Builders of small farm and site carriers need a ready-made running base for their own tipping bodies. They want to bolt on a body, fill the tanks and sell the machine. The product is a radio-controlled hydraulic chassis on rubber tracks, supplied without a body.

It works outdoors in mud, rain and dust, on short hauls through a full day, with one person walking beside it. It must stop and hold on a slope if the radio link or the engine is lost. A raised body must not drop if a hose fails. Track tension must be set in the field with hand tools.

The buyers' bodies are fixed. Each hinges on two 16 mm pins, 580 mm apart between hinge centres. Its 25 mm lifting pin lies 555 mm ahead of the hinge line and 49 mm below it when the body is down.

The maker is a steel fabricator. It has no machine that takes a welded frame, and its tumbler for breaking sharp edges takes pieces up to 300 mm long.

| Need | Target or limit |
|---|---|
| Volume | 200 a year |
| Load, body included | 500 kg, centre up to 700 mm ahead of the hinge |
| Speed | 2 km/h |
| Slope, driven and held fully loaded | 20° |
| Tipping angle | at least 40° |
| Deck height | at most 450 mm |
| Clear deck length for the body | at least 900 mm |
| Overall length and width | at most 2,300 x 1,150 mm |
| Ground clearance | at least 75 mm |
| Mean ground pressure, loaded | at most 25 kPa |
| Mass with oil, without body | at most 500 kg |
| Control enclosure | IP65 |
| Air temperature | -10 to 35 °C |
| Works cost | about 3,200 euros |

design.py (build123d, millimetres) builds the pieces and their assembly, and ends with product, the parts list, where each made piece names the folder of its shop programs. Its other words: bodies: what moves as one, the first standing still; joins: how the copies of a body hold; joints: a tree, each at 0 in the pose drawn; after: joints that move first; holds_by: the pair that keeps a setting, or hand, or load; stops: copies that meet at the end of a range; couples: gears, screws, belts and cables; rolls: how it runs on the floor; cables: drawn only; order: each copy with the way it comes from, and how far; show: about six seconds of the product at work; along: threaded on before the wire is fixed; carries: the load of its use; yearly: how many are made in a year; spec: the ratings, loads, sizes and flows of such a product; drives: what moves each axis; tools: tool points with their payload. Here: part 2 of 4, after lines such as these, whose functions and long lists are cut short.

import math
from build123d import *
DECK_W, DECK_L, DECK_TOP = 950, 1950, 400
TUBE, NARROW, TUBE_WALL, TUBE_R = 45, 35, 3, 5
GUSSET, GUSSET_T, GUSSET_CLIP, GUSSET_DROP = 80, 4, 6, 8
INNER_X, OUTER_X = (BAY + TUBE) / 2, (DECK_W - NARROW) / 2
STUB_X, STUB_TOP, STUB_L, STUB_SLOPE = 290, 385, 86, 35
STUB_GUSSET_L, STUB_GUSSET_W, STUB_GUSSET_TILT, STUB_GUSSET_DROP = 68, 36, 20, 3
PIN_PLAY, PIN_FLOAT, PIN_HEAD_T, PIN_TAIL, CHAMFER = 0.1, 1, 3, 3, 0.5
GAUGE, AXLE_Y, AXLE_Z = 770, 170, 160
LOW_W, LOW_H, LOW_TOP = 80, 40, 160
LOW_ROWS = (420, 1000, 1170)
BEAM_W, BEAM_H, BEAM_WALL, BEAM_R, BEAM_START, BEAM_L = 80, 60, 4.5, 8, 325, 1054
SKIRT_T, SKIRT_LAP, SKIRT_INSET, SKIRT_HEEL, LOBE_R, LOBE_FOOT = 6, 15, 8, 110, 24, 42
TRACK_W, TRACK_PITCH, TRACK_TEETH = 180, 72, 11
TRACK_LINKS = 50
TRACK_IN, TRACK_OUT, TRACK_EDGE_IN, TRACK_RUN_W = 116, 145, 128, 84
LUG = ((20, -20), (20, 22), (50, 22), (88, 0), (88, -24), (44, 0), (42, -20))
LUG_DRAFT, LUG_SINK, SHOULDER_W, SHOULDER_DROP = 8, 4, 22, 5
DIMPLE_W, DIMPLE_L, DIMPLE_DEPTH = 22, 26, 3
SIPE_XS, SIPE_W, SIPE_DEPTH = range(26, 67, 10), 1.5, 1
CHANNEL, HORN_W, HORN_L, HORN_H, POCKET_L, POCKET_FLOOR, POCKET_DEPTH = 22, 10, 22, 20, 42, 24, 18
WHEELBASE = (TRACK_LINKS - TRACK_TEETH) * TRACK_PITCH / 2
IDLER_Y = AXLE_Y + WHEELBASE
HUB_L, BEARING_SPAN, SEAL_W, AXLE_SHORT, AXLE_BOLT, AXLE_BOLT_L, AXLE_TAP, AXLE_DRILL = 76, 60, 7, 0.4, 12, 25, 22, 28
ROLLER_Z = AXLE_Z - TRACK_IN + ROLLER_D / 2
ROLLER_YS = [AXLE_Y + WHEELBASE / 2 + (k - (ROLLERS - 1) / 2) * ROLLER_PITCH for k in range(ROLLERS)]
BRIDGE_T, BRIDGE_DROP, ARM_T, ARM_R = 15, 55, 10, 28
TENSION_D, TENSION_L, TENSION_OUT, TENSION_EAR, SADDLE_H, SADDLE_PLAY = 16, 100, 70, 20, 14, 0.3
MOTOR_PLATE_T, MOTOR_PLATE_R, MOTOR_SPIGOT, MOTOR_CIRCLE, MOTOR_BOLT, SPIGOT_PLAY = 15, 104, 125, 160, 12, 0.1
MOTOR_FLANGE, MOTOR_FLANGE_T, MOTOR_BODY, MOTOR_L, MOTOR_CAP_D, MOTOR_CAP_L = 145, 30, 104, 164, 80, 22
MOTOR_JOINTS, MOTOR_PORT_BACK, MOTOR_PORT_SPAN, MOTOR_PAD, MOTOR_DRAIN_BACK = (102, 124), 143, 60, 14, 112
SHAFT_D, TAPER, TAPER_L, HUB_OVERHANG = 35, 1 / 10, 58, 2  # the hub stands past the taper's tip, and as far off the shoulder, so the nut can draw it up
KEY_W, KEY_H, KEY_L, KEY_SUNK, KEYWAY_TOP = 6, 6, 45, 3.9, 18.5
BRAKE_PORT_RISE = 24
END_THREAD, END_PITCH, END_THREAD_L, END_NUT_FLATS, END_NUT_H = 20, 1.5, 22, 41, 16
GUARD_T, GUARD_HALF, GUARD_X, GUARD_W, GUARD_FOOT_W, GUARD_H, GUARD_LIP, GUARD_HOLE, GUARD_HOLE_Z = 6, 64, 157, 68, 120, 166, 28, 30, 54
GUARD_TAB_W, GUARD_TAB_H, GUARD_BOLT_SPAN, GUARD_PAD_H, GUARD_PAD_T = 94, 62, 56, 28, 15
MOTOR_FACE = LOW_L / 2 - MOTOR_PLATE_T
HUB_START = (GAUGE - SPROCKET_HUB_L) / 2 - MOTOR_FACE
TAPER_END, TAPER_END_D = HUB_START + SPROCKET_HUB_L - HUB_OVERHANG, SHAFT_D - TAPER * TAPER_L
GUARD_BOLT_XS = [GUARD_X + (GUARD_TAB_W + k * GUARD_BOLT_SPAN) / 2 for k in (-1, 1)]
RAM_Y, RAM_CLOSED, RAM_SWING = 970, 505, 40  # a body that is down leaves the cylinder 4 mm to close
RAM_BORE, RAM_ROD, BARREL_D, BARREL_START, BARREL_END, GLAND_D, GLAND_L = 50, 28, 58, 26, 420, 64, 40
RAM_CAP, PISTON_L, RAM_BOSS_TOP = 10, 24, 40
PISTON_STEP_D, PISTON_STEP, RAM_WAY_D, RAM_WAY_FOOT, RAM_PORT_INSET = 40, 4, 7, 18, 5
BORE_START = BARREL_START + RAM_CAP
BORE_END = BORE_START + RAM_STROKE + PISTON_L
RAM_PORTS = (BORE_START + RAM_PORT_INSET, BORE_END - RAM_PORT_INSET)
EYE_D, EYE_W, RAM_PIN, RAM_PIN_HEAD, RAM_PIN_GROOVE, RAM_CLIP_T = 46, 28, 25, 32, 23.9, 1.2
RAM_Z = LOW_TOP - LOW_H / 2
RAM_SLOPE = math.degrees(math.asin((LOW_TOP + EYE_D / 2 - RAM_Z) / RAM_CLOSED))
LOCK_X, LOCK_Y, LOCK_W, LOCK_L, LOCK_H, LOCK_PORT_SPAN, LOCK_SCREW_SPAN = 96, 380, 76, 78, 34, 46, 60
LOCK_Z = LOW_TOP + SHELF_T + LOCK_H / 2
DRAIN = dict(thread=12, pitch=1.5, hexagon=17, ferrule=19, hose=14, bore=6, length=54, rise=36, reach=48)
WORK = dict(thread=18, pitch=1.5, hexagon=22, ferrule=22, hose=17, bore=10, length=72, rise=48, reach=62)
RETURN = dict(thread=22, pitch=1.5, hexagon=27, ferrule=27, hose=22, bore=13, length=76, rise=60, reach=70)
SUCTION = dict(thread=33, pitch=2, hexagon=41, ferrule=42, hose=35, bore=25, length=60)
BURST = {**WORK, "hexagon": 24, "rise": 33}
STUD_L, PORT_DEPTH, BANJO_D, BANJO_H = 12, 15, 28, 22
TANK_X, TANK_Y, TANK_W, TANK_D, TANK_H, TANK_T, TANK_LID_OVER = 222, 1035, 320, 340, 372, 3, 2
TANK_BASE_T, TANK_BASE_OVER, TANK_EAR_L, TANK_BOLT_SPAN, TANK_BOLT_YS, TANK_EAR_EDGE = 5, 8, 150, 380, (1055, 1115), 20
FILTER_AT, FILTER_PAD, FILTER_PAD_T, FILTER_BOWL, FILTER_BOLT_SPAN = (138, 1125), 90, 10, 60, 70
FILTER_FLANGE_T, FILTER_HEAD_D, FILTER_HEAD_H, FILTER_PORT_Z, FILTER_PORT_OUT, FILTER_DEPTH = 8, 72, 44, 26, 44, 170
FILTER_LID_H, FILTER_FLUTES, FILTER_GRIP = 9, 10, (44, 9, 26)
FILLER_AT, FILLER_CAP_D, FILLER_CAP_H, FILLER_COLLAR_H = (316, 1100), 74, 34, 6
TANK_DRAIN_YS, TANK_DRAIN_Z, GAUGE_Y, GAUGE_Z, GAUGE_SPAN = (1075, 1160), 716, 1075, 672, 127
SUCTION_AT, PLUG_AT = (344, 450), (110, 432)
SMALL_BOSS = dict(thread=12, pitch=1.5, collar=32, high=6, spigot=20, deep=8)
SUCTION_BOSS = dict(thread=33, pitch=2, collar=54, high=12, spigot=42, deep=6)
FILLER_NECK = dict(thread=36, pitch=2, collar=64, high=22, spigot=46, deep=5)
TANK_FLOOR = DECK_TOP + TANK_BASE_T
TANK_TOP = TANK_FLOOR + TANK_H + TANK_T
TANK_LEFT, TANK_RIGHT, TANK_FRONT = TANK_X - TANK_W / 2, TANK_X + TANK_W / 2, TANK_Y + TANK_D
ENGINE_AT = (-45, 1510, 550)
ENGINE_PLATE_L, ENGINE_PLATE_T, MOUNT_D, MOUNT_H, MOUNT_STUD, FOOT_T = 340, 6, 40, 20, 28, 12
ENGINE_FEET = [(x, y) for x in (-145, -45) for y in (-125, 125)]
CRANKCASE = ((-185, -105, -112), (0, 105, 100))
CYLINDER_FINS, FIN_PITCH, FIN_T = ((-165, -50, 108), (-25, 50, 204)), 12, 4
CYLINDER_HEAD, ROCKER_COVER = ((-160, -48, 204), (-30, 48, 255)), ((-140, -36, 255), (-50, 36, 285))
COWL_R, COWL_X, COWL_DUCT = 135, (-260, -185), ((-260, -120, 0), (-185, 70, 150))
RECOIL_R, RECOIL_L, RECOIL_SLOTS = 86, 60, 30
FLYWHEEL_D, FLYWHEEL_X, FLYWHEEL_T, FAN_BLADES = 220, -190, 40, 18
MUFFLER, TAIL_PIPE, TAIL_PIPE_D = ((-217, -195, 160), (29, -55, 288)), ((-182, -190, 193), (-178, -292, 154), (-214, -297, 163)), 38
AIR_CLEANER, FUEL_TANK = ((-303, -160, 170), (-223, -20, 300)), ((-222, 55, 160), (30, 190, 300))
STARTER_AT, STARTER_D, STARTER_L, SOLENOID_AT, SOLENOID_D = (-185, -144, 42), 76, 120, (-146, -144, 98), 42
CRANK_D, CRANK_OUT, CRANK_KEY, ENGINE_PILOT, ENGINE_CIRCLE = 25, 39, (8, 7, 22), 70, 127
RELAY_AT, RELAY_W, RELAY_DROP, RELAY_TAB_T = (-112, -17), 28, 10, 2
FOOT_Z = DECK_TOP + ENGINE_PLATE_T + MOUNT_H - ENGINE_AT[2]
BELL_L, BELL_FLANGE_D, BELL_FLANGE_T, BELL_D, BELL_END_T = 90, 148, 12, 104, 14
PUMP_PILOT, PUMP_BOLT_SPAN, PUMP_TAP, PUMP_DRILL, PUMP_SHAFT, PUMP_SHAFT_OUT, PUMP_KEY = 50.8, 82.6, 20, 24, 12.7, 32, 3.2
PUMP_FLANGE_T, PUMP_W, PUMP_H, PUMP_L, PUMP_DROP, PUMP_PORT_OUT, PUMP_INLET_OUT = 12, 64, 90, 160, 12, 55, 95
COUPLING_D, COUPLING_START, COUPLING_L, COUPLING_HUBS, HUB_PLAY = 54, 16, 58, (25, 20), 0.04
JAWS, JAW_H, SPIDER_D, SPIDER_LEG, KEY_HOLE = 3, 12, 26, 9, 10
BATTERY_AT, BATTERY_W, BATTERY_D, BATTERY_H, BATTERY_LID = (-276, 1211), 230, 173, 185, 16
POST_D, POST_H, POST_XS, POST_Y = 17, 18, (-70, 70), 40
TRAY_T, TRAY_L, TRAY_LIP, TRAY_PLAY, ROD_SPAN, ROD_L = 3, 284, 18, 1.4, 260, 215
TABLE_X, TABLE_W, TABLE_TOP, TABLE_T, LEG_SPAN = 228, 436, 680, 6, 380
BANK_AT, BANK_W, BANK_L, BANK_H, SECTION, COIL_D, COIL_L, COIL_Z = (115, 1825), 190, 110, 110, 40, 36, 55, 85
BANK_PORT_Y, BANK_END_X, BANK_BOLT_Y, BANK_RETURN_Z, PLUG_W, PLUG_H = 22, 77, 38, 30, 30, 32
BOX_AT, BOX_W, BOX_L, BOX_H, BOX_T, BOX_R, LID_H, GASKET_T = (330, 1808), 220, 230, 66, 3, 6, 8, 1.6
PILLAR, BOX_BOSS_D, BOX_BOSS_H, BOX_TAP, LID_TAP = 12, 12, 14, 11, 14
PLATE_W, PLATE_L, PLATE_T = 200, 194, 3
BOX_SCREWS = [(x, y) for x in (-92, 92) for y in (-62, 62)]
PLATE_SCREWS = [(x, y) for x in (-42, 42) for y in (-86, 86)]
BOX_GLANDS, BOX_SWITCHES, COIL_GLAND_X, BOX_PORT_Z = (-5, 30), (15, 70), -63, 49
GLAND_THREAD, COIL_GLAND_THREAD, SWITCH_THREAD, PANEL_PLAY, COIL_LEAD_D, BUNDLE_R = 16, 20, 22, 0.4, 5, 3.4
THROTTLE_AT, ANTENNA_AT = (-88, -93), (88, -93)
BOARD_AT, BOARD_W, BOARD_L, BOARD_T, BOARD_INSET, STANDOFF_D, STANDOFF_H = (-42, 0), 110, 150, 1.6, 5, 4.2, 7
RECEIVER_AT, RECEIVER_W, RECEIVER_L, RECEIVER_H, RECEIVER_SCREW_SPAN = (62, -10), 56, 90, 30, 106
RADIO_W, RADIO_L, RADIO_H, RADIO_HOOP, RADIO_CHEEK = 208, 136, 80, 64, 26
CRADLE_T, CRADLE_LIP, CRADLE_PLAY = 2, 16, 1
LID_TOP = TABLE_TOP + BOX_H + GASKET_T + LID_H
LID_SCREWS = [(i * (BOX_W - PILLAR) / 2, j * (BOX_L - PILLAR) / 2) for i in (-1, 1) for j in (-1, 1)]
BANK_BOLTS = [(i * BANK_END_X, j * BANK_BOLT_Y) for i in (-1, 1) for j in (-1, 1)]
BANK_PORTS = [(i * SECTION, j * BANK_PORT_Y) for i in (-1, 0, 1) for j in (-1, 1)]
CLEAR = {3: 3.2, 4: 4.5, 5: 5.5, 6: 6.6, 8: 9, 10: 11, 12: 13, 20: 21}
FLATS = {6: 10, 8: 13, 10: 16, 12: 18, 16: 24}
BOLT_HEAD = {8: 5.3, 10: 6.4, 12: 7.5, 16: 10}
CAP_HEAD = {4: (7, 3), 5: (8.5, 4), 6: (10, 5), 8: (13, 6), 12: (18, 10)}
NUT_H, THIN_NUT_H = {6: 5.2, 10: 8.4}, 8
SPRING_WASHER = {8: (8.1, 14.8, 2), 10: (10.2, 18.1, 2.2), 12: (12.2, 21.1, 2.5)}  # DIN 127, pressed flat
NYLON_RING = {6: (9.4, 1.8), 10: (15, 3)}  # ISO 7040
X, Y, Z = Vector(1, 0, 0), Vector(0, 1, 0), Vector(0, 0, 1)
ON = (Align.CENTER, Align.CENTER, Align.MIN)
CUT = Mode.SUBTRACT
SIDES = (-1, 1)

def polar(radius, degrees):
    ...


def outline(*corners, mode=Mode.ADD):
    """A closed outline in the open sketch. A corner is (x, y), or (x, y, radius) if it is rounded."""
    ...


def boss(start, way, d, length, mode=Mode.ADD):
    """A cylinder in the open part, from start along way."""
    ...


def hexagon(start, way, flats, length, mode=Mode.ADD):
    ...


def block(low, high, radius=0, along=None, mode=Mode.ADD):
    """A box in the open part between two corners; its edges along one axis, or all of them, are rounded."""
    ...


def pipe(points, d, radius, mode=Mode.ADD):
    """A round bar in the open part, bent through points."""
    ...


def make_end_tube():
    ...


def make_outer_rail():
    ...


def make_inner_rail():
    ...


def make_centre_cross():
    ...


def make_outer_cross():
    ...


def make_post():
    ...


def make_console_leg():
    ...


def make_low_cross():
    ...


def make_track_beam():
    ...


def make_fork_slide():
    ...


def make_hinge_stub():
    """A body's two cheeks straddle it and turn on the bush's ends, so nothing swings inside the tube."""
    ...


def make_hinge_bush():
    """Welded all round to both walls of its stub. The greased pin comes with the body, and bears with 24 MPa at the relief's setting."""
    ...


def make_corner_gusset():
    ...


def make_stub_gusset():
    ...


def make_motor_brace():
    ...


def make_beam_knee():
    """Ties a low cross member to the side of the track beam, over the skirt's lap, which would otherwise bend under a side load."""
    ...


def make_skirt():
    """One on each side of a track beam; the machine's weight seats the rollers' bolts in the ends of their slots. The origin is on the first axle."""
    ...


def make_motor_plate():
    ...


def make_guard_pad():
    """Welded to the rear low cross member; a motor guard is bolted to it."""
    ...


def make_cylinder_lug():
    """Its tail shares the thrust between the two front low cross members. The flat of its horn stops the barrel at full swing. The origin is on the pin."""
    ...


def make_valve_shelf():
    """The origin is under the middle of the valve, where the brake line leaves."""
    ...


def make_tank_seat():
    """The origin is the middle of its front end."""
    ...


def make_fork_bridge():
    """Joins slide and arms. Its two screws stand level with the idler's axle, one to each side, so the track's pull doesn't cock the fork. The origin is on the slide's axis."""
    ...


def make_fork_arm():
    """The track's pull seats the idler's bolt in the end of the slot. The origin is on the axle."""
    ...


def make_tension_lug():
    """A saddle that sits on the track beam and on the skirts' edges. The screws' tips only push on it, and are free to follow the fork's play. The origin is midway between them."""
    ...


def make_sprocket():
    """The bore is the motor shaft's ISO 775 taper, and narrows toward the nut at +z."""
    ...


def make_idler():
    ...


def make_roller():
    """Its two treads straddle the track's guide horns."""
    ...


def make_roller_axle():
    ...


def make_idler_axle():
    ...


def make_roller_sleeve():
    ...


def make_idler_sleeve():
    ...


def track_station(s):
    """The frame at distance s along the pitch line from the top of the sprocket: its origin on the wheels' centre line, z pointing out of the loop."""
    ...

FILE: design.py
def make_track():
    """The origin is the sprocket's centre."""
    half, run = TRACK_W / 2, TRACK_RUN_W / 2

    def stations(phase):
        return [track_station((k + phase) * TRACK_PITCH) for k in range(TRACK_LINKS)]

    def lug(side):
        with BuildPart() as tread:
            with BuildSketch(Plane.XY.offset(AXLE_Z + 1)):
                outline(*[(side * u, v) for u, v in LUG])
            extrude(amount=TRACK_OUT - LUG_SINK - AXLE_Z - 1, taper=-LUG_DRAFT)
        return tread.part

    with BuildPart() as horn:
        with BuildSketch(Plane.XY.offset(TRACK_IN + 1)):
            Rectangle(HORN_W, HORN_L)
        extrude(amount=-HORN_H - 1, taper=LUG_DRAFT)
    with BuildPart() as pocket:
        with BuildSketch(Plane.YZ):
            outline((-POCKET_L / 2 - 1, TRACK_IN - 3), (POCKET_L / 2 + 1, TRACK_IN - 3), (POCKET_FLOOR / 2, TRACK_IN + POCKET_DEPTH), (-POCKET_FLOOR / 2, TRACK_IN + POCKET_DEPTH))
        extrude(amount=CHANNEL / 2 - 1, both=True)
        with Locations((0, 0, TRACK_OUT)):
            Box(DIMPLE_W, DIMPLE_L, 2 * DIMPLE_DEPTH)
    with BuildPart() as track:
        with BuildSketch(Plane.YZ.offset(-half)), Locations((WHEELBASE / 2, 0)):
            SlotCenterToCenter(WHEELBASE, 2 * TRACK_OUT)
        extrude(amount=TRACK_W)
        for side in SIDES:
            with Locations(*stations(side / 4)):
                add(lug(side))
        for flat, middle, edge, mode in ((half - SHOULDER_W, AXLE_Z, AXLE_Z - SHOULDER_DROP, Mode.INTERSECT), (run, TRACK_IN, TRACK_EDGE_IN, CUT)):
            for x, radius in ((-half, edge), (-flat, middle), (flat, middle), (half, edge)):
                with BuildSketch(Plane.YZ.offset(x)), Locations((WHEELBASE / 2, 0)):
                    SlotCenterToCenter(WHEELBASE, 2 * radius)
            loft(ruled=True, mode=mode)
        with BuildSketch(*[Plane.YZ.offset(side * x) for side in SIDES for x in SIPE_XS]), Locations((WHEELBASE / 2, 0)):
            SlotCenterToCenter(WHEELBASE, 2 * (AXLE_Z + SIPE_DEPTH))
            SlotCenterToCenter(WHEELBASE, 2 * (AXLE_Z - SIPE_DEPTH), mode=CUT)
        extrude(amount=SIPE_W / 2, both=True, mode=CUT)
        with Locations(*stations(0.5)), GridLocations(CHANNEL + HORN_W, 0, 2, 1):
            add(horn.part)
        with Locations(*stations(0)):
            add(pocket.part, mode=CUT)
    return track.part


def ports(spots):
    """Tapped ports in the open part: (mouth, way in, hose size)."""
    for mouth, way, size in spots:
        boss(mouth, way, size["thread"], PORT_DEPTH, CUT)


MOTOR_PORTS = [*[((s * MOTOR_PORT_SPAN / 2, MOTOR_BODY / 2 + MOTOR_PAD, -MOTOR_PORT_BACK), -Y, WORK) for s in SIDES], ((0, MOTOR_BODY / 2, -MOTOR_DRAIN_BACK), -Y, DRAIN)]
KEY_SEAT = Location(Plane((0, (SHAFT_D + TAPER_END_D) / 4 - KEY_SUNK, TAPER_END - TAPER_L / 2), x_dir=Z, z_dir=Y))
BRAKE_PORT, SHUTTLE_PORT = ((0, BRAKE_PORT_RISE, -MOTOR_L - MOTOR_CAP_L), Z, DRAIN), ((0, 0, -LOCK_H / 2), Z, DRAIN)
LOCK_PORTS = [((i * LOCK_PORT_SPAN / 2, j * LOCK_L / 2, 0), -Y * j, WORK) for j in SIDES for i in SIDES]
BARREL_PORTS = [((0, -y, RAM_BOSS_TOP), -Z, WORK) for y in RAM_PORTS]
PUMP_PORTS = [((0, PUMP_H / 2 - PUMP_DROP, PUMP_PORT_OUT), -Y, WORK), ((0, -PUMP_DROP, PUMP_L), -Z, WORK), ((PUMP_W / 2, -PUMP_DROP, PUMP_INLET_OUT), -X, SUCTION)]
VALVE_PORTS = [*[((x, y, 0), Z, WORK) for x, y in BANK_PORTS], *[((s * BANK_END_X, 0, BANK_H), -Z, WORK) for s in SIDES],
               ((0, -BANK_L / 2, BANK_RETURN_Z), Y, RETURN), ((-BANK_W / 2, 0, BANK_RETURN_Z), X, DRAIN)]
COIL_SEATS = [Location(Plane((k * SECTION, s * BANK_L / 2, COIL_Z), x_dir=-X * s, z_dir=Y * s)) for s in SIDES for k in (-1, 0, 1)]
FILTER_PORTS = [((FILTER_PORT_OUT, 0, FILTER_PORT_Z), -X, RETURN), ((-FILTER_PORT_OUT, 0, FILTER_PORT_Z), X, DRAIN)]


def make_motor_case():
    """The origin is on the mounting face, the shaft points along z and the ports along y. The brake lies under the end cap."""
    body, plate = MOTOR_BODY / 2, MOTOR_FLANGE / 2
    with BuildPart() as case:
        block((-plate, -plate, -MOTOR_FLANGE_T), (plate, plate, 0), 18, Axis.Z)
        fillet(case.edges().group_by(Axis.Z)[0], 5)
        block((-body, -body, -MOTOR_L), (body, body, -MOTOR_FLANGE_T), 14, Axis.Z)
        boss((0, 0, -MOTOR_L), -Z, MOTOR_CAP_D, MOTOR_CAP_L)
        fillet(case.edges().group_by(Axis.Z)[0], 5)
        for back in MOTOR_JOINTS:
            with BuildSketch(Plane.XY.offset(-back)):
                Rectangle(MOTOR_FLANGE, MOTOR_FLANGE)
                RectangleRounded(MOTOR_BODY - 2, MOTOR_BODY - 2, 13, mode=CUT)
            extrude(amount=1, mode=CUT)
        for mouth, way, _ in MOTOR_PORTS[:2]:
            boss(mouth, way, 30, 2 * MOTOR_PAD)
        for angle in range(45, 360, 90):
            hexagon((*polar(body, angle), -MOTOR_L), -Z, FLATS[10], BOLT_HEAD[10])
            boss((*polar(MOTOR_CIRCLE / 2, angle), 0), -Z, CLEAR[MOTOR_BOLT], MOTOR_FLANGE_T, CUT)
            boss((*polar(MOTOR_CIRCLE / 2, angle), -MOTOR_FLANGE_T), -Z, 24, MOTOR_L, CUT)
        boss((0, 0, 0), Z, MOTOR_SPIGOT - SPIGOT_PLAY, 10)
        boss((0, 0, 0), Z, 85, HUB_START - 4)
        boss((0, 0, HUB_START), -Z, 40.1, 90, CUT)
        boss((0, 0, -20), -Z, 60.1, 20.2, CUT)
        ports([*MOTOR_PORTS, BRAKE_PORT])
    return case.part


def make_motor_shaft():
    shoulder = (0, 0, TAPER_END - TAPER_L)
    with BuildPart() as shaft:
        boss(shoulder, -Z, 40, 87)
        boss((0, 0, -20.1), -Z, 60, 20)
        with Locations(shoulder):
            Cone(SHAFT_D / 2, TAPER_END_D / 2, TAPER_L, align=ON)
        boss((0, 0, TAPER_END), Z, END_THREAD, END_THREAD_L)
        chamfer(shaft.edges().group_by(Axis.Z)[-1], 2 * CHAMFER)
        with Locations(KEY_SEAT):
            add(make_key(KEY_W, KEY_H, KEY_L), mode=CUT)
    return shaft.part


def make_key(width, height, length):
    with BuildPart() as key:
        with BuildSketch():
            SlotOverall(length, width)
        extrude(amount=height)
    return key.part


def make_counterbalance_valve():
    with BuildPart() as valve:
        Box(LOCK_W, LOCK_L, LOCK_H)
        chamfer(valve.edges(), 1)
        with GridLocations(0, LOCK_SCREW_SPAN, 1, 2):
            Hole(CLEAR[6] / 2)
        ports([*LOCK_PORTS, SHUTTLE_PORT])
    return valve.part


def make_cartridge():
    """A counterbalance valve's adjuster, with its lock nut."""
    with BuildPart() as cartridge:
        boss((0, 0, 0), Z, 16, 4)
        hexagon((0, 0, 4), Z, 19, 13)
        hexagon((0, 0, 17), Z, 13, 8)
        boss((0, 0, 25), Z, 8, 11)
    return cartridge.part


def make_barrel():
    """The origin is on the base pin; the rod leaves along -y. Each port is drilled through to an end of the bore, past the piston's travel."""
    with BuildPart() as barrel:
        boss((-EYE_W / 2, 0, 0), X, EYE_D, EYE_W)
        block((-EYE_W / 2, -BARREL_START, -16), (EYE_W / 2, 0, 16))
        boss((0, -BARREL_START, 0), -Y, BARREL_D, BARREL_END - BARREL_START)
        boss((0, -BARREL_END, 0), Y, GLAND_D, GLAND_L)
        chamfer(barrel.edges().group_by(Axis.Y)[0], 3)
        for mouth, way, _ in BARREL_PORTS:
            boss(mouth, way, 28, RAM_BOSS_TOP / 2)
        boss((0, -BORE_START, 0), -Y, RAM_BORE, BORE_END - BORE_START, CUT)
        boss((0, -BARREL_END, 0), Y, RAM_ROD + 0.1, GLAND_L, CUT)
        boss((-EYE_W / 2, 0, 0), X, RAM_PIN, EYE_W, CUT)
        for mouth, way, size in BARREL_PORTS:
            boss(mouth, way, size["thread"], STUD_L + 1, CUT)
        for y in (BORE_START, BORE_END):
            boss((0, -y, RAM_BOSS_TOP), -Z, RAM_WAY_D, RAM_BOSS_TOP - RAM_WAY_FOOT, CUT)
    return barrel.part


def make_piston_rod():
    """A step on each face of the piston stops it, and leaves room for the oil to get behind it."""
    with BuildPart() as rod:
        boss((0, -BORE_START, 0), -Y, PISTON_STEP_D, PISTON_L)
        boss((0, -BORE_START - PISTON_STEP, 0), -Y, RAM_BORE - 0.1, PISTON_L - 2 * PISTON_STEP)
        boss((0, -BORE_START, 0), -Y, RAM_ROD, BARREL_END + 4 - BORE_START)
    return rod.part


def make_rod_eye():
    with BuildPart() as eye:
        boss((0, -BARREL_END - 4, 0), -Y, RAM_ROD + 4, RAM_CLOSED - BARREL_END - EYE_D / 2)
        boss((-EYE_W / 2, -RAM_CLOSED, 0), X, EYE_D, EYE_W)
        boss((0, -RAM_CLOSED, 0), Y, RAM_ROD - 2, EYE_D / 2)
        boss((-EYE_W, -RAM_CLOSED, 0), X, RAM_PIN, 2 * EYE_W, CUT)
    return eye.part


def hose_stud(size, height):
    """Stud, hexagon and swivel nut of a hose end, standing on z = 0."""
    boss((0, 0, 0), -Z, size["thread"], STUD_L)
    boss((0, 0, 0), Z, size["thread"], height)
    hexagon((0, 0, 0), Z, size["hexagon"], height / 4)
    hexagon((0, 0, height / 2), Z, size["hexagon"], height / 2)


def make_hose_end(size):
    length = size["length"]
    with BuildPart() as end:
        hose_stud(size, length * 4 / 9)
        boss((0, 0, 0), Z, size["hose"] - 3, length)
        boss((0, 0, length), -Z, size["ferrule"], length / 2)
        boss((0, 0, length), -Z, size["bore"], length + STUD_L, CUT)
    return end.part


def make_hose_elbow(size):
    """Its ferrule points along x."""
    rise, reach = size["rise"], size["reach"]
    path = [(0, 0, -STUD_L), (0, 0, rise), (reach, 0, rise)]
    with BuildPart() as end:
        hose_stud(size, rise * 0.6)
        pipe(path, size["bore"] + 4, rise / 3)
        boss(path[-1], -X, size["ferrule"], reach * 0.6)
        pipe(path, size["bore"], rise / 3, CUT)
    return end.part


def make_burst_valve():
    """Screws straight into the cylinder's port; the hose's banjo sits on top of it, with its ferrule along x."""
    rise, reach, body = BURST["rise"], BURST["reach"], BURST["rise"] - BANJO_H / 2
    with BuildPart() as valve:
        boss((0, 0, 0), -Z, BURST["thread"], STUD_L)
        hexagon((0, 0, 0), Z, BURST["hexagon"], body)
        boss((0, 0, body), Z, BANJO_D, BANJO_H)
        hexagon((0, 0, body + BANJO_H), Z, WORK["hexagon"], 8)
        boss((0, 0, rise), X, BURST["bore"] + 4, reach)
        boss((reach, 0, rise), -X, BURST["ferrule"], reach * 0.6)
        boss((0, 0, -STUD_L), Z, BURST["bore"] + 2, STUD_L + rise + BURST["bore"] * 0.7, CUT)
        boss((0, 0, rise), X, BURST["bore"], reach, CUT)
    return valve.part


def make_strainer():
    """Screws into the tank from outside, and ends in the suction hose's ferrule."""
    with BuildPart() as strainer:
        add(make_hose_end(SUCTION))
        boss((0, 0, -STUD_L), -Z, 30, 90)
        boss((0, 0, 0), -Z, SUCTION["bore"], 100, CUT)
        for z in range(-90, -20, 16):
            boss((-16, 0, z), X, 12, 32, CUT)
    return strainer.part


def make_pump_case():
    """The origin is on the mounting face; the shaft points along -z and the first pressure port along y."""
    low, high = -PUMP_H / 2 - PUMP_DROP, PUMP_H / 2 - PUMP_DROP
    with BuildPart() as case:
        with BuildSketch():
            SlotCenterToCenter(PUMP_BOLT_SPAN, 22)
            Circle(PUMP_W / 2)
        extrude(amount=PUMP_FLANGE_T)
        boss((0, 0, 0), -Z, PUMP_PILOT - SPIGOT_PLAY, 6)
        block((-PUMP_W / 2, low, PUMP_FLANGE_T), (PUMP_W / 2, high, PUMP_L), 14, Axis.Z)
        with GridLocations(PUMP_BOLT_SPAN, 0, 2, 1):
            Cylinder(CLEAR[8] / 2, PUMP_FLANGE_T, align=ON, mode=CUT)
        boss((0, 0, -6), Z, PUMP_SHAFT + 0.1, 60, CUT)
        boss((0, 0, 20), Z, 30.1, 20.2, CUT)
        ports(PUMP_PORTS)
    return case.part


def make_pump_shaft():
    with BuildPart() as shaft:
        boss((0, 0, -PUMP_SHAFT_OUT), Z, PUMP_SHAFT, PUMP_SHAFT_OUT + 53)
        boss((0, 0, 20.1), Z, 30, 20)
        block((-PUMP_KEY / 2, 0, -PUMP_SHAFT_OUT), (PUMP_KEY / 2, (PUMP_SHAFT + PUMP_KEY) / 2, -PUMP_SHAFT_OUT / 2))
    return shaft.part


def spider_outline(play=0):
    with BuildSketch(mode=Mode.PRIVATE) as star:
        Circle(SPIDER_D / 2 + play)
        with PolarLocations(0, 2 * JAWS):
            Rectangle(COUPLING_D, SPIDER_LEG, align=(Align.MIN, Align.CENTER))
    return star.sketch


def coupling_hub(length, bore, key_w, key_top, first_jaw=0):
    """A keyed hub on z = 0 with its jaws on top, tapped for a set screw opposite the key."""
    Cylinder(COUPLING_D / 2, length, align=ON)
    with BuildSketch(Plane.XY.offset(length)) as jaws:
        with PolarLocations(0, JAWS, first_jaw):
            outline((0, 0), (COUPLING_D, 0), polar(COUPLING_D, 180 / JAWS))
        Circle(COUPLING_D / 2, mode=Mode.INTERSECT)
        add(spider_outline(1), mode=CUT)
    extrude(jaws.sketch, JAW_H)
    boss((0, 0, 0), Z, bore + HUB_PLAY, length, CUT)
    block((-key_w / 2, 0, 0), (key_w / 2, key_top, length), mode=CUT)
    boss((0, 0, length / 2), -Y, 6, COUPLING_D, CUT)


def make_coupling():
    """The engine's hub."""
    with BuildPart() as hub:
        coupling_hub(COUPLING_HUBS[0], CRANK_D, CRANK_KEY[0], (CRANK_D + CRANK_KEY[1]) / 2)
    return hub.part


def make_pump_hub():
    with BuildPart() as hub:
        coupling_hub(COUPLING_HUBS[1], PUMP_SHAFT, PUMP_KEY, PUMP_SHAFT / 2 + PUMP_KEY, 180 / JAWS)
    return hub.part


def make_spider():
    with BuildPart() as spider:
        with BuildSketch():
            add(spider_outline())
            Circle(COUPLING_D / 2, mode=Mode.INTERSECT)
        extrude(amount=COUPLING_L - sum(COUPLING_HUBS))
    return spider.part


def make_valve_bank():
    """Three spool sections, each with a solenoid at both ends, between two inlet blocks with reliefs. The origin is the middle of its foot."""
    with BuildPart() as bank:
        Box(BANK_W, BANK_L, BANK_H, align=ON)
        for k in range(4):
            with BuildSketch(Plane.YZ.offset((k - 1.5) * SECTION)), Locations((0, BANK_H / 2)):
                Rectangle(BANK_L, BANK_H)
                Rectangle(BANK_L - 4, BANK_H - 4, mode=CUT)
            extrude(amount=0.5, both=True, mode=CUT)
        for s in SIDES:
            block((s * BANK_END_X - 17, -BANK_L / 2 - 36, 20), (s * BANK_END_X + 17, -BANK_L / 2, 60), 2)
            block((s * BANK_END_X - 15, -BANK_L / 2 - 4, 22), (s * BANK_END_X + 15, 0, 58))
            hexagon((s * BANK_END_X, -BANK_L / 2 - 36, 40), -Y, 19, 12)
        for seat in COIL_SEATS:
            with Locations(seat):
                Cylinder(COIL_D / 2, COIL_L, align=ON)
                Cylinder(11, COIL_L + 8, align=ON)
                with Locations((0, COIL_D / 4, 14)):
                    Box(PLUG_W - 4, COIL_D / 2, PLUG_W - 4, align=ON)
        for x, y in BANK_BOLTS:
            boss((x, y, 0), Z, 8, 18, CUT)
        ports(VALVE_PORTS)
    return bank.part


def make_coil_plug():
    """EN 175301-803 form A, in its coil's frame."""
    with BuildPart() as plug:
        block((-PLUG_W / 2, COIL_D / 2, 12), (PLUG_W / 2, COIL_D / 2 + PLUG_H, 12 + PLUG_W), 3, Axis.Y)
        boss((0, (COIL_D + PLUG_H) / 2, 12 + PLUG_W), Z, 14, 8)
    return plug.part


def make_filter_head():
    half = FILTER_PAD / 2
    with BuildPart() as head:
        block((-half, -half, 0), (half, half, FILTER_FLANGE_T), 9, Axis.Z)
        boss((0, 0, 0), Z, FILTER_HEAD_D, FILTER_HEAD_H)
        boss((-FILTER_PORT_OUT, 0, FILTER_PORT_Z), X, 32, 2 * FILTER_PORT_OUT)
        boss((0, 0, FILTER_PORT_Z), -Y, 30, FILTER_PORT_OUT - 2)
        boss((0, 0, 0), -Z, FILTER_BOWL, FILTER_DEPTH)
        boss((0, 0, FILTER_HEAD_H - 4), -Z, FILTER_BOWL - 6, FILTER_DEPTH + FILTER_HEAD_H, CUT)
        boss((-FILTER_PORT_OUT, 0, FILTER_PORT_Z), X, WORK["bore"], 2 * FILTER_PORT_OUT, CUT)
        with GridLocations(FILTER_BOLT_SPAN, FILTER_BOLT_SPAN, 2, 2):
            Hole(CLEAR[6] / 2)
        ports(FILTER_PORTS)
    return head.part


def make_filter_lid():
    """A fluted rim, and a cross to turn it by."""
    r, (length, width, height) = FILTER_HEAD_D / 2 + 2, FILTER_GRIP
    with BuildPart() as lid:
        boss((0, 0, FILTER_HEAD_H), Z, 2 * r, FILTER_LID_H)
        fillet(lid.edges().group_by(Axis.Z)[-1], 3)
        with Locations((0, 0, FILTER_HEAD_H)), PolarLocations(r + 6, FILTER_FLUTES):
            Cylinder(8, FILTER_LID_H, align=ON, mode=CUT)
        boss((0, 0, FILTER_HEAD_H), Z, 50, 16)
        with BuildSketch(Plane.XY.offset(FILTER_HEAD_H)):
            for angle in (-45, 45):
                SlotOverall(length, width, rotation=angle)
        extrude(amount=height)
    return lid.part


def make_filter_plug():
    """Shuts the filter's gauge port."""
    with BuildPart() as plug:
        boss((0, 2 - FILTER_PORT_OUT, FILTER_PORT_Z), -Y, 22, 4)
        hexagon((0, -2 - FILTER_PORT_OUT, FILTER_PORT_Z), Y, 8, 3, CUT)
    return plug.part


def make_filler_cap():
    with BuildPart() as cap:
        Cylinder(FILLER_CAP_D / 2, FILLER_CAP_H, align=ON)
        fillet(cap.edges().group_by(Axis.Z)[-1], 8)
        with PolarLocations(FILLER_CAP_D / 2 + 3, 12):
            Cylinder(5, FILLER_CAP_H / 2, align=ON, mode=CUT)
        with BuildSketch():
            Circle(FILLER_CAP_D)
            Circle(FILLER_NECK["collar"] / 2 - 3, mode=CUT)
        extrude(amount=FILLER_COLLAR_H, mode=CUT)
        boss((0, 0, 0), -Z, FILLER_NECK["thread"], 16)
    return cap.part


def make_sight_gauge():
    with BuildPart() as gauge:
        with BuildSketch():
            SlotCenterToCenter(GAUGE_SPAN, 32)
            with GridLocations(GAUGE_SPAN, 0, 2, 1):
                Circle(CLEAR[12] / 2, mode=CUT)
        extrude(amount=12)
        block((-42, -7, 10), (42, 7, 12), mode=CUT)
    return gauge.part


def make_plug_bolt(length):
    """M12 x 1.5: the drain plug, and the gauge's banjo bolts."""
    with BuildPart() as plug:
        hexagon((0, 0, 0), Z, 17, 6)
        boss((0, 0, 0), -Z, SMALL_BOSS["thread"], length)
    return plug.part


# Bought: the engine's parts, all about the crank's centre on the drive face

def make_crankcase():
    (x0, y0, z0), (x1, y1, z1) = CYLINDER_FINS
    with BuildPart() as case:
        block(*CRANKCASE, 35, Axis.X)
        for x, y in ENGINE_FEET:
            block((x - 18, min(y + 18, y / 2, y - 18), FOOT_Z), (x + 18, max(y + 18, y / 2, y - 18), FOOT_Z + FOOT_T), 8, Axis.Z)
            block((x - 18, min(y * 0.8, y / 2), FOOT_Z + FOOT_T), (x + 18, max(y * 0.8, y / 2), FOOT_Z + 40))
            boss((x, y, FOOT_Z), Z, CLEAR[10], FOOT_T, CUT)
        block((x0 + 20, y0 + 10, CRANKCASE[1][2]), (x1 - 20, y1 - 10, z1), 25, Axis.Z)
        for z in range(z0, z1, FIN_PITCH):
            block((x0, y0, z), (x1, y1, z + FIN_T), 20, Axis.Z)
        block(*CYLINDER_HEAD, 15, Axis.Z)
        block(*ROCKER_COVER, 14, Axis.Z)
        pipe([(-95, 0, 280), (-95, 0, 322), (-55, 0, 322), (-55, 0, 280)], 6, 17)  # lifting eye
        boss((-95, y0 + 5, 228), -Y, 40, y0 + 5 - MUFFLER[1][1])  # exhaust port
        boss((CYLINDER_HEAD[0][0] + 5, -25, 228), -X, 36, CYLINDER_HEAD[0][0] + 5 - AIR_CLEANER[1][0])  # inlet port
        block((-150, 60, 90), (-40, 100, FUEL_TANK[0][2]))  # fuel tank's bracket
        block((-60, -128, -25), (-5, -100, 12), 5)  # injection pump with its stop solenoid
        block((-45, -108, 60), (-2, -62, MUFFLER[0][2] - 8), 4)  # regulator
        boss((-22, -95, -72), (0, -1, 0.5), 30, 28)  # oil filler
        boss((-95, -100, -85), -Y, 18, 12)  # drain plug
        boss((0, 0, 0), X, ENGINE_PILOT - SPIGOT_PLAY, 4)
        boss((4, 0, 0), -X, 30.1, -FLYWHEEL_X, CUT)
        boss((-60, 0, 0), -X, 90.1, 30.2, CUT)
        for angle in range(45, 360, 90):
            boss((0, *polar(ENGINE_CIRCLE / 2, angle)), -X, 8, 18, CUT)
        boss((RELAY_AT[0], CRANKCASE[0][1], RELAY_AT[1]), Y, 6, 14, CUT)
    return case.part


def make_crankshaft():
    width, height, length = CRANK_KEY
    with BuildPart() as shaft:
        boss((COUPLING_START, 0, 0), -X, 30, COUPLING_START - FLYWHEEL_X)
        boss((FLYWHEEL_X, 0, 0), -X, FLYWHEEL_D, FLYWHEEL_T)
        with BuildSketch(Plane.YZ.offset(FLYWHEEL_X - FLYWHEEL_T)):
            with PolarLocations(0.4 * FLYWHEEL_D, FAN_BLADES):
                Rectangle(36, 4, rotation=25)
        extrude(amount=-20)
        boss((-60.1, 0, 0), -X, 90, 30)
        boss((0, 0, 0), X, CRANK_D, CRANK_OUT)
        block((CRANK_OUT - length, -width / 2, 0), (CRANK_OUT, width / 2, CRANK_D / 2 + height / 2 - 0.5))
    return shaft.part


def make_dipstick():
    way = Vector(0, -1, 0.5).normalized()
    with BuildPart() as stick:
        boss(Vector(-22, -95, -72) + way * 28, way, 28, 10)
        with Locations(Plane(Vector(-22, -95, -72) + way * 38, x_dir=X, z_dir=way)):
            Box(24, 6, 12, align=ON)
    return stick.part


def make_fan_cowl():
    with BuildPart() as cowl:
        boss((COWL_X[0], 0, 0), X, 2 * COWL_R, COWL_X[1] - COWL_X[0])
        fillet(cowl.edges().group_by(Axis.X)[0], 18)
        block((COWL_DUCT[0][0] + 4, *COWL_DUCT[0][1:]), COWL_DUCT[1], 20, Axis.X)
        boss((COWL_X[1], 0, 0), -X, FLYWHEEL_D + 20, COWL_X[1] - COWL_X[0] - 4, CUT)
    return cowl.part


def make_recoil_starter():
    with BuildPart() as recoil:
        boss((COWL_X[0], 0, 0), -X, 2 * RECOIL_R, RECOIL_L)
        fillet(recoil.edges().group_by(Axis.X)[0], 14)
        with BuildSketch(*[Plane.YZ.offset(COWL_X[0] - out) for out in (5, 21)]):
            with PolarLocations(RECOIL_R, RECOIL_SLOTS):
                Rectangle(10, 8)
        extrude(amount=-13, mode=CUT)
        boss((COWL_X[0] - 42, 0, 0), (0, 1, 1), 14, RECOIL_R + 22)
        boss((COWL_X[0] - 42, RECOIL_R - 38, RECOIL_R + 22), (0, 1, -1), 20, 85)  # pull handle
    return recoil.part


def make_muffler():
    (x0, y0, z0), (x1, y1, z1) = MUFFLER
    with BuildPart() as muffler:
        block(*MUFFLER, 26, Axis.X)
        fillet(muffler.edges().group_by(Axis.X)[0] + muffler.edges().group_by(Axis.X)[-1], 10)
        for y in (y0 + 30, y0 + 52):
            block((x0 + 16, y, z1 - 2), (x1 - 16, y + 8, z1), mode=CUT)
        with BuildSketch(Plane.YZ.offset(x0 + 11), Plane.YZ.offset(x1 - 13)), Locations(((y0 + y1) / 2, (z0 + z1) / 2)):  # the end caps' seams
            Rectangle(y1 - y0, z1 - z0)
            RectangleRounded(y1 - y0 - 3, z1 - z0 - 3, 24.5, mode=CUT)
        extrude(amount=2, mode=CUT)
        for x in (x0 + 32, (x0 + x1) / 2, x1 - 32):
            hexagon((x, y1 - 36, z1), Z, FLATS[6], 6)
    return muffler.part


def make_tail_pipe():
    """Blows to the left and 14 degrees upward, so that the spreading jet stays 60 above the battery's cover."""
    with BuildPart() as tail:
        pipe(TAIL_PIPE, TAIL_PIPE_D, 32)
        pipe(TAIL_PIPE, TAIL_PIPE_D - 4, 32, CUT)
        block(*MUFFLER, 26, Axis.X, CUT)
    return tail.part


def make_air_cleaner():
    (x0, y0, z0), (x1, y1, z1) = AIR_CLEANER
    with BuildPart() as cleaner:
        block(*AIR_CLEANER, 22, Axis.X)
        fillet(cleaner.edges().group_by(Axis.X)[0], 8)
        block((x0 + 34, y0 - 3, z0 - 3), (x0 + 40, y1 + 3, z1 + 3), 25, Axis.X)  # the lid's rim
        with BuildSketch(Plane.XZ.offset(-y0 - 12)):
            outline((x0 + 4, z0 + 6), (x0 + 32, z0 - 30), (x0 + 40, z0 - 30), (x0 + 40, z0 + 6))
        extrude(amount=-60)
        block((x1 - 20, -50, 205), (x1, 0, 251), 8, Axis.X)
        boss((x0, (y0 + y1) / 2, (z0 + z1) / 2), -X, 16, 5)
    return cleaner.part


def make_fuel_tank():
    (x0, y0, z0), (x1, y1, z1) = FUEL_TANK
    with BuildPart() as tank:
        block(*FUEL_TANK, 30)
        block((x0 - 3, y0 - 3, z0 + 60), (x1 + 3, y1 + 3, z0 + 63), 33, Axis.Z)  # seam
    return tank.part


def make_fuel_cap():
    (x0, y0, _), (x1, y1, z1) = FUEL_TANK
    with BuildPart() as cap:
        boss(((x0 + x1) / 2, (y0 + y1) / 2, z1), Z, 58, 12)
        fillet(cap.edges().group_by(Axis.Z)[-1], 4)
    return cap.part


def make_starter_motor():
    with BuildPart() as starter:
        boss(STARTER_AT, X, STARTER_D, STARTER_L)
        fillet(starter.edges().group_by(Axis.X)[-1], 8)
        boss(SOLENOID_AT, X, SOLENOID_D - 2, 32)
        block((STARTER_AT[0], STARTER_AT[1], STARTER_AT[2] - 25), (STARTER_AT[0] + 30, CRANKCASE[0][1], STARTER_AT[2] + 20))
        block(*CRANKCASE, 35, Axis.X, CUT)
    return starter.part


def make_starter_solenoid():
    start = Vector(SOLENOID_AT) + X * 32
    with BuildPart() as solenoid:
        boss(start, X, SOLENOID_D, 48)
        boss(start, X, 8, 62)
        boss(STARTER_AT, X, STARTER_D, STARTER_L, CUT)
    return solenoid.part


def make_rubber_mount():
    with BuildPart() as mount:
        Cylinder(MOUNT_D / 2, MOUNT_H, align=ON)
        boss((0, 0, -MOUNT_STUD), Z, 10, MOUNT_H + 2 * MOUNT_STUD)
    return mount.part


# Bought: electrics

def make_battery():
    w, d = BATTERY_W / 2, BATTERY_D / 2
    with BuildPart() as battery:
        block((-w, -d, 0), (w, d, BATTERY_H - BATTERY_LID), 6, Axis.Z)
        chamfer(battery.edges().group_by(Axis.Z)[0], 3)
        block((-w - 2, -d - 2, BATTERY_H - BATTERY_LID), (w + 2, d + 2, BATTERY_H), 7, Axis.Z)
        for x in POST_XS:
            boss((x, POST_Y, BATTERY_H), Z, POST_D, POST_H)
        with BuildSketch(Plane.XY.offset(BATTERY_H - BATTERY_LID + 4)):  # the lid's seam
            Rectangle(2 * BATTERY_W, 2 * BATTERY_D)
            RectangleRounded(BATTERY_W + 1, BATTERY_D + 1, 6, mode=CUT)
        extrude(amount=2, mode=CUT)
    return battery.part


def make_terminal_clamp():
    with BuildPart() as clamp:
        Cylinder(13, 14, align=ON)
        block((0, -8, 0), (24, 8, 14), 2, Axis.Z)
        Hole(POST_D / 2)
    return clamp.part


def make_start_relay():
    """Hangs under the hole in its tab; its plug faces along z."""
    with BuildPart() as relay:
        block((-RELAY_W / 2, -RELAY_DROP - RELAY_W, 0), (RELAY_W / 2, -RELAY_DROP, RELAY_W), 2, Axis.Z)
        with BuildSketch():
            SlotCenterPoint((0, -RELAY_DROP / 2), (0, 0), RELAY_W / 2)
            Circle(CLEAR[6] / 2, mode=CUT)
        extrude(amount=RELAY_TAB_T)
    return relay.part


def box_shell(height, floor):
    """The enclosure's wall, with a pillar in each corner that keeps the lid's screws outside the seal."""
    with BuildSketch() as outside:
        RectangleRounded(BOX_W, BOX_L, BOX_R)
    extrude(outside.sketch, height)
    with BuildSketch(Plane.XY.offset(floor)) as room:
        Rectangle(BOX_W - 2 * BOX_T, BOX_L - 2 * BOX_T)
        with GridLocations(BOX_W, BOX_L, 2, 2):
            RectangleRounded(2 * PILLAR, 2 * PILLAR, 5, mode=CUT)
    extrude(room.sketch, height, mode=CUT)

def make_control_box():
    """All its tapped holes are blind; glands and switches seal on their own rings."""
    with BuildPart() as box:
        box_shell(BOX_H, BOX_T)
        with Locations(*BOX_SCREWS, *PLATE_SCREWS):
            Cylinder(BOX_BOSS_D / 2, BOX_BOSS_H, align=ON)
        for x, y in BOX_SCREWS:
            boss((x, y, 0), Z, 5, BOX_TAP, CUT)
        for x, y in PLATE_SCREWS:
            boss((x, y, BOX_BOSS_H), -Z, 5, BOX_TAP, CUT)
        for x, y in LID_SCREWS:
            boss((x, y, BOX_H), -Z, 4, LID_TAP, CUT)
        for x in BOX_GLANDS:
            boss((x, -BOX_L / 2, BOX_PORT_Z), Y, GLAND_THREAD + PANEL_PLAY, BOX_T, CUT)
        for x in BOX_SWITCHES:
            boss((x, BOX_L / 2, BOX_PORT_Z), -Y, SWITCH_THREAD + PANEL_PLAY, BOX_T, CUT)
        for s in SIDES:
            boss((COIL_GLAND_X, s * BOX_L / 2, BOX_PORT_Z), -Y * s, COIL_GLAND_THREAD + PANEL_PLAY, BOX_T, CUT)
    return box.part


def make_lid_gasket():
    """Squeezed from 2."""
    with BuildPart() as gasket:
        box_shell(GASKET_T, 0)
        with Locations(*LID_SCREWS):
            Hole(CLEAR[4] / 2)
    return gasket.part


def make_box_lid():
    """Lies on its back: it is turned over about y when fitted."""
    with BuildPart() as lid:
        box_shell(LID_H, BOX_T)
        chamfer(lid.edges().group_by(Axis.Z)[0], 1)
        with Locations(*LID_SCREWS):
            Hole(CLEAR[4] / 2)
        with Locations(*[(-x, y) for x, y in (THROTTLE_AT, ANTENNA_AT)]):
            Hole((GLAND_THREAD + PANEL_PLAY) / 2)
    return lid.part


def make_radio_body():
    with BuildPart() as body:
        block((-RADIO_W / 2, -RADIO_L / 2, 0), (RADIO_W / 2, RADIO_L / 2, RADIO_H), 14)
        with BuildSketch(*[Plane.YZ.offset(s * (RADIO_W / 2 - RADIO_CHEEK)) for s in SIDES]), Locations((0, RADIO_H / 2)):  # the seams of its two cheeks
            Rectangle(RADIO_L, RADIO_H)
            RectangleRounded(RADIO_L - 3, RADIO_H - 3, 12.5, mode=CUT)
        extrude(amount=1, both=True, mode=CUT)
    return body.part


def make_radio_panel():
    """Two sticks for the tracks, and switches for tipping, throttle and stop."""
    with BuildPart() as panel:
        block((RADIO_CHEEK - RADIO_W / 2, 16 - RADIO_L / 2, RADIO_H), (RADIO_W / 2 - RADIO_CHEEK, RADIO_L / 2 - 16, RADIO_H + 3), 8, Axis.Z)
        for s in SIDES:
            with Locations((s * 52, 0, RADIO_H + 3)):
                Cone(16, 6, 12, align=ON)
            boss((s * 52, 0, RADIO_H), Z, 9, 32)
            boss((s * 14, -25, RADIO_H), Z, 6, 18)
        boss((0, 25, RADIO_H), Z, 22, 16)
    return panel.part


def make_radio_hoop():
    y, top = RADIO_L / 2 - 22, RADIO_H + RADIO_HOOP
    with BuildPart() as hoop:
        pipe([(0, -y, RADIO_H), (0, -y, top), (0, y, top), (0, y, RADIO_H)], 10, 20)
    return hoop.part


def make_receiver():
    with BuildPart() as receiver:
        block((-RECEIVER_W / 2, -RECEIVER_L / 2, 0), (RECEIVER_W / 2, RECEIVER_L / 2, RECEIVER_H), 4, Axis.Z)
        with BuildSketch():
            SlotCenterToCenter(RECEIVER_SCREW_SPAN, 16, rotation=90)
            with GridLocations(0, RECEIVER_SCREW_SPAN, 1, 2):
                Circle(CLEAR[5] / 2, mode=CUT)
        extrude(amount=2)
    return receiver.part


def make_stop_button():
    with BuildPart() as button:
        boss((0, 0, 12), Z, 40, 12)
        fillet(button.edges().group_by(Axis.Z)[-1], 8)
        boss((0, 0, 0), Z, 29, 12)
        boss((0, 0, 0), -Z, SWITCH_THREAD, 12)
        boss((0, 0, 0), -Z, 19, 36)
    return button.part


def make_key_switch():
    with BuildPart() as switch:
        boss((0, 0, 0), Z, 29, 6)
        block((-11, -2, 6), (11, 2, 26), 1.5)
        block((-4, -1, 0), (4, 1, 10))
        boss((0, 0, 0), -Z, SWITCH_THREAD, 12)
        boss((0, 0, 0), -Z, 19, 36)
    return switch.part


def make_throttle_actuator():
    with BuildPart() as actuator:
        boss((0, 0, 0), Z, 26, 70)
        boss((0, 0, 0), Z, 16, 92)
        boss((0, 0, 0), -Z, GLAND_THREAD, 10)
    return actuator.part


def make_antenna():
    with BuildPart() as antenna:
        boss((0, 0, 0), Z, 34, 28)
        fillet(antenna.edges().group_by(Axis.Z)[-1], 14)
        boss((0, 0, 0), -Z, GLAND_THREAD, 10)
    return antenna.part


def make_gland():
    with BuildPart() as gland:
        boss((0, 0, 0), -Z, GLAND_THREAD, 8)
        hexagon((0, 0, 0), Z, 19, 3.5)
        boss((0, 0, 0), Z, 15.2, 25)
        boss((0, 0, 5.5), Z, 21.2, 15)
        Hole(4)
    return gland.part


def make_coil_gland():
    """Its insert grips three leads."""
    with BuildPart() as gland:
        boss((0, 0, 0), -Z, COIL_GLAND_THREAD, 8)
        hexagon((0, 0, 0), Z, 24, 4)
        boss((0, 0, 0), Z, 19, 24)
        boss((0, 0, 6), Z, 25, 15)
        with PolarLocations(BUNDLE_R, 3):
            Hole(COIL_LEAD_D / 2)
    return gland.part


# Bought: bearings and fasteners

def make_ring(inside, outside, height):
    with BuildPart() as ring:
        Cylinder(outside / 2, height, align=ON)
        Hole(inside / 2)
    return ring.part


def make_open_clip(inside, outside, height, gap):
    """A circlip or spring washer, open toward -x."""
    with BuildPart() as clip:
        add(make_ring(inside, outside, height))
        block((-outside, -gap / 2, 0), (0, gap / 2, height), mode=CUT)
    return clip.part


def make_shaft_seal(hub):
    lip, outside = hub["sleeve"] / 2, hub["outside"] / 2
    with BuildPart() as seal:
        with BuildSketch(Plane.XZ):
            outline((outside, 0), (outside, SEAL_W), (lip + 1.5, SEAL_W), (lip, 3), (lip, 1.5), (lip + 2.5, 1), (lip + 3.5, SEAL_W - 2), (outside - 2, SEAL_W - 2), (outside - 2, 0))
        revolve()
    return seal.part


def make_bolt(d, length):
    with BuildPart() as bolt:
        hexagon((0, 0, 0), Z, FLATS[d], BOLT_HEAD[d])
        boss((0, 0, 0), -Z, d, length)
    return bolt.part


def make_cap_screw(d, length):
    head, socket = CAP_HEAD[d]
    with BuildPart() as screw:
        boss((0, 0, 0), Z, head, d)
        boss((0, 0, 0), -Z, d, length)
        hexagon((0, 0, d), -Z, socket, d / 2, CUT)
    return screw.part


def make_pan_screw(d, length, head, height):
    with BuildPart() as screw:
        boss((0, 0, 0), Z, head, height)
        fillet(screw.edges().group_by(Axis.Z)[-1], height / 2)
        boss((0, 0, 0), -Z, d, length)
    return screw.part


def make_stud(d, length):
    with BuildPart() as stud:
        boss((0, 0, 0), -Z, d, length)
    return stud.part


def make_locking_nut(d):
    with BuildPart() as nut:
        hexagon((0, 0, 0), Z, FLATS[d], NUT_H[d])
        boss((0, 0, NUT_H[d]), Z, *NYLON_RING[d])
        Hole(d / 2)
    return nut.part


def make_nut(d, flats, height):
    with BuildPart() as nut:
        hexagon((0, 0, 0), Z, flats, height)
        Hole(d / 2)
    return nut.part


# Places

def at(origin, z=Z, x=None):
    return Location(Plane(origin, x_dir=x, z_dir=z))


def side_plate(s, inner, t, y, z):
    """A plate that stands lengthwise on side s, its inner face at that distance from the middle."""
    return at((inner if s > 0 else -inner - t, y, z), X, Y)


def cross_plate(s, x, y, t, z):
    """A plate that stands across side s, its rear face at y and its x pointing outward."""
    return at((s * x, y + t * (s > 0), z), -Y * s, X * s)


def deck_corner(s, y, way):
    return at((s * (OUTER_X - NARROW / 2), y, DECK_TOP - GUSSET_DROP - GUSSET_T), Z, -X * s if s * way < 0 else Y * way)


def stub_side(s, way):
    run, fall = polar(1, STUB_GUSSET_TILT)
    normal = Vector(-fall, 0, -way * run)
    foot = Vector(s * STUB_X + way * NARROW / 2, 0, STUB_TOP - STUB_GUSSET_DROP - GUSSET_T * run)
    return at(foot - normal * GUSSET_T * (way > 0), normal, (way * run, 0, -fall))


def ends(wheels, out):
    """Both ends of each wheel, out from its middle, with z pointing away from it."""
    return [wheel * at((0, 0, e * out), Z * e, X) for wheel in wheels for e in SIDES]


def port(unit, spot, aim=None):
    """A hose end's place in a unit's port; an elbow's ferrule points along aim."""
    seat = Plane(unit * at(spot[0], -spot[1]))
    return at(seat.origin, seat.z_dir, aim)


def on_washer(spot, d):
    return spot * Pos(0, 0, SPRING_WASHER[d][2])


def swung(degrees):
    """A level direction, so far to the right of straight ahead."""
    return Vector(*polar(1, 90 - degrees))


ROLLER_AT = [at((s * GAUGE / 2, y, ROLLER_Z), X, Y) for s in SIDES for y in ROLLER_YS]
IDLER_AT = [at((s * GAUGE / 2, IDLER_Y, AXLE_Z), X, Y) for s in SIDES]
MOTOR_AT = [at((s * MOTOR_FACE, AXLE_Y, AXLE_Z), X * s, Y * s) for s in SIDES]
LOCK_AT = [Pos(s * LOCK_X, LOCK_Y, LOCK_Z) for s in SIDES]
RAM, ENGINE = Pos(0, RAM_Y, RAM_Z) * Rot(-RAM_SLOPE, 0, 0), Pos(ENGINE_AT)
BELL = at(ENGINE_AT, X, Y)
PUMP = BELL * Pos(0, 0, BELL_L)
BANK, BOX = Pos(*BANK_AT, TABLE_TOP), Pos(*BOX_AT, TABLE_TOP)
LID, PLATE = Pos(*BOX_AT, LID_TOP), BOX * Pos(0, 0, BOX_BOSS_H)
RADIO = LID * Pos(0, 0, CRADLE_T)
BOARD, RECEIVER = PLATE * Pos(*BOARD_AT, PLATE_T + STANDOFF_H), PLATE * Pos(*RECEIVER_AT, PLATE_T)
COUPLING, RELAY = BELL * Pos(0, 0, COUPLING_START), ENGINE * at((RELAY_AT[0], CRANKCASE[0][1], RELAY_AT[1]), -Y, X)
FILTER = Pos(*FILTER_AT, TANK_TOP + FILTER_PAD_T)
BATTERY = Pos(*BATTERY_AT, DECK_TOP + TRAY_T)
COIL_AT = [BANK * seat for seat in COIL_SEATS]
TANK_BOSS_AT = [*[at((TANK_LEFT, y, TANK_DRAIN_Z), -X, -Z) for y in TANK_DRAIN_YS], *[at((TANK_RIGHT, GAUGE_Y, GAUGE_Z + s * GAUGE_SPAN / 2), X) for s in SIDES], at((PLUG_AT[0], TANK_FRONT, PLUG_AT[1]), Y)]
SUCTION_BOSS_AT = at((SUCTION_AT[0], TANK_FRONT, SUCTION_AT[1]), Y)
GLAND_AT = [BOX * at((x, -BOX_L / 2, BOX_PORT_Z), -Y) for x in BOX_GLANDS]
SWITCH_AT = [BOX * at((x, BOX_L / 2, BOX_PORT_Z), Y) for x in BOX_SWITCHES]
COIL_GLAND_AT = [BOX * at((COIL_GLAND_X, s * BOX_L / 2, BOX_PORT_Z), Y * s, -Z) for s in SIDES]
LID_UNITS = [LID * Pos(THROTTLE_AT), LID * Pos(ANTENNA_AT)]
ROD_AT = [BATTERY * Pos(s * ROD_SPAN / 2, 0, 0) for s in SIDES]
MOUNT_AT = [ENGINE * Pos(x, y, FOOT_Z - MOUNT_H) for x, y in ENGINE_FEET]
TENSION_AT = [at((s * (GAUGE / 2 + out * TENSION_OUT), 0, AXLE_Z), Y, Z) for s in SIDES for out in (1, -1)]

# Seats of the screws that have spring washers
ROLLER_SEATS, IDLER_SEATS = ends(ROLLER_AT, BEAM_W / 2 + SKIRT_T), ends(IDLER_AT, BEAM_W / 2 + ARM_T)
MOTOR_SEATS = [spot * Pos(*polar(MOTOR_CIRCLE / 2, angle), -MOTOR_FLANGE_T) * Rot(180, 0, 0) for spot in MOTOR_AT for angle in range(45, 360, 90)]
GUARD_SEATS = [at((s * x, LOW_ROWS[0] - GUARD_PAD_T - GUARD_T, LOW_TOP - LOW_H / 2), -Y, Z) for s in SIDES for x in GUARD_BOLT_XS]
BELL_SEATS = [BELL * Pos(*polar(ENGINE_CIRCLE / 2, angle), BELL_FLANGE_T) for angle in range(45, 360, 90)]
PUMP_SEATS = [PUMP * Pos(s * PUMP_BOLT_SPAN / 2, 0, PUMP_FLANGE_T) for s in SIDES]
TANK_SEATS = [Pos(TANK_X + s * TANK_BOLT_SPAN / 2, y, TANK_FLOOR) for s in SIDES for y in TANK_BOLT_YS]
BANK_SEATS = [BANK * at((x, y, -TABLE_T), -Z, X) for x, y in BANK_BOLTS]

LOCK_ENDS = [port(lock, spot) for lock in LOCK_AT for spot in LOCK_PORTS]
BANK_ENDS = [port(BANK, spot) for spot in VALVE_PORTS[:6]]
PUMP_ENDS, PUMP_ELBOW = [port(PUMP, PUMP_PORTS[0])], port(PUMP, PUMP_PORTS[1], Z)  # the elbow keeps its hose inside the deck's edge
MOTOR_ELBOWS = [port(motor, spot, swung(-s * 105)) for s, motor in zip(SIDES, MOTOR_AT) for spot in MOTOR_PORTS[:2][::s]]
BURST_AT, RAM_ELBOW = (port(RAM, spot, swung(way).rotate(Axis.X, -RAM_SLOPE)) for spot, way in zip(BARREL_PORTS, (45, 30)))
BRAKE_ELBOWS = [*[port(motor, BRAKE_PORT, Y.rotate(Axis.X, -20)) for motor in MOTOR_AT], *[port(lock, SHUTTLE_PORT, swung(-s * 150)) for s, lock in zip(SIDES, LOCK_AT)]]
INLET_ELBOWS = [port(BANK, spot, -Y) for spot in VALVE_PORTS[6:8]]
DRAIN_ELBOWS = [port(MOTOR_AT[0], MOTOR_PORTS[2], Y), port(MOTOR_AT[1], MOTOR_PORTS[2], -X), *[spot * Pos(0, 0, SMALL_BOSS["high"]) for spot in TANK_BOSS_AT[:2]], port(BANK, VALVE_PORTS[9], -Z)]
DRAIN_END, RETURN_END, RETURN_ELBOW = port(FILTER, FILTER_PORTS[1]), port(BANK, VALVE_PORTS[8]), port(FILTER, FILTER_PORTS[0], Y)
SUCTION_END, STRAINER = port(PUMP, PUMP_PORTS[2]), SUCTION_BOSS_AT * Pos(0, 0, SUCTION_BOSS["high"])

if __name__ == "__main__":
    outer_cross, corner_gusset, skirt, post, leg = make_outer_cross(), make_corner_gusset(), make_skirt(), make_post(), make_console_leg()
    end_tube, outer_rail, inner_rail, centre_cross, low_cross = make_end_tube(), make_outer_rail(), make_inner_rail(), make_centre_cross(), make_low_cross()
    beam, motor_plate, brace, ram_lug, shelf, seat = make_track_beam(), make_motor_plate(), make_motor_brace(), make_cylinder_lug(), make_valve_shelf(), make_tank_seat()
    stub, stub_gusset, hinge_bush = make_hinge_stub(), make_stub_gusset(), make_hinge_bush()
    slide, bridge, arm, tension_lug, guard_pad, knee = make_fork_slide(), make_fork_bridge(), make_fork_arm(), make_tension_lug(), make_guard_pad(), make_beam_knee()
    track, sprocket, idler, roller = make_track(), make_sprocket(), make_idler(), make_roller()
    roller_axle, idler_axle, roller_sleeve, idler_sleeve = make_roller_axle(), make_idler_axle(), make_roller_sleeve(), make_idler_sleeve()
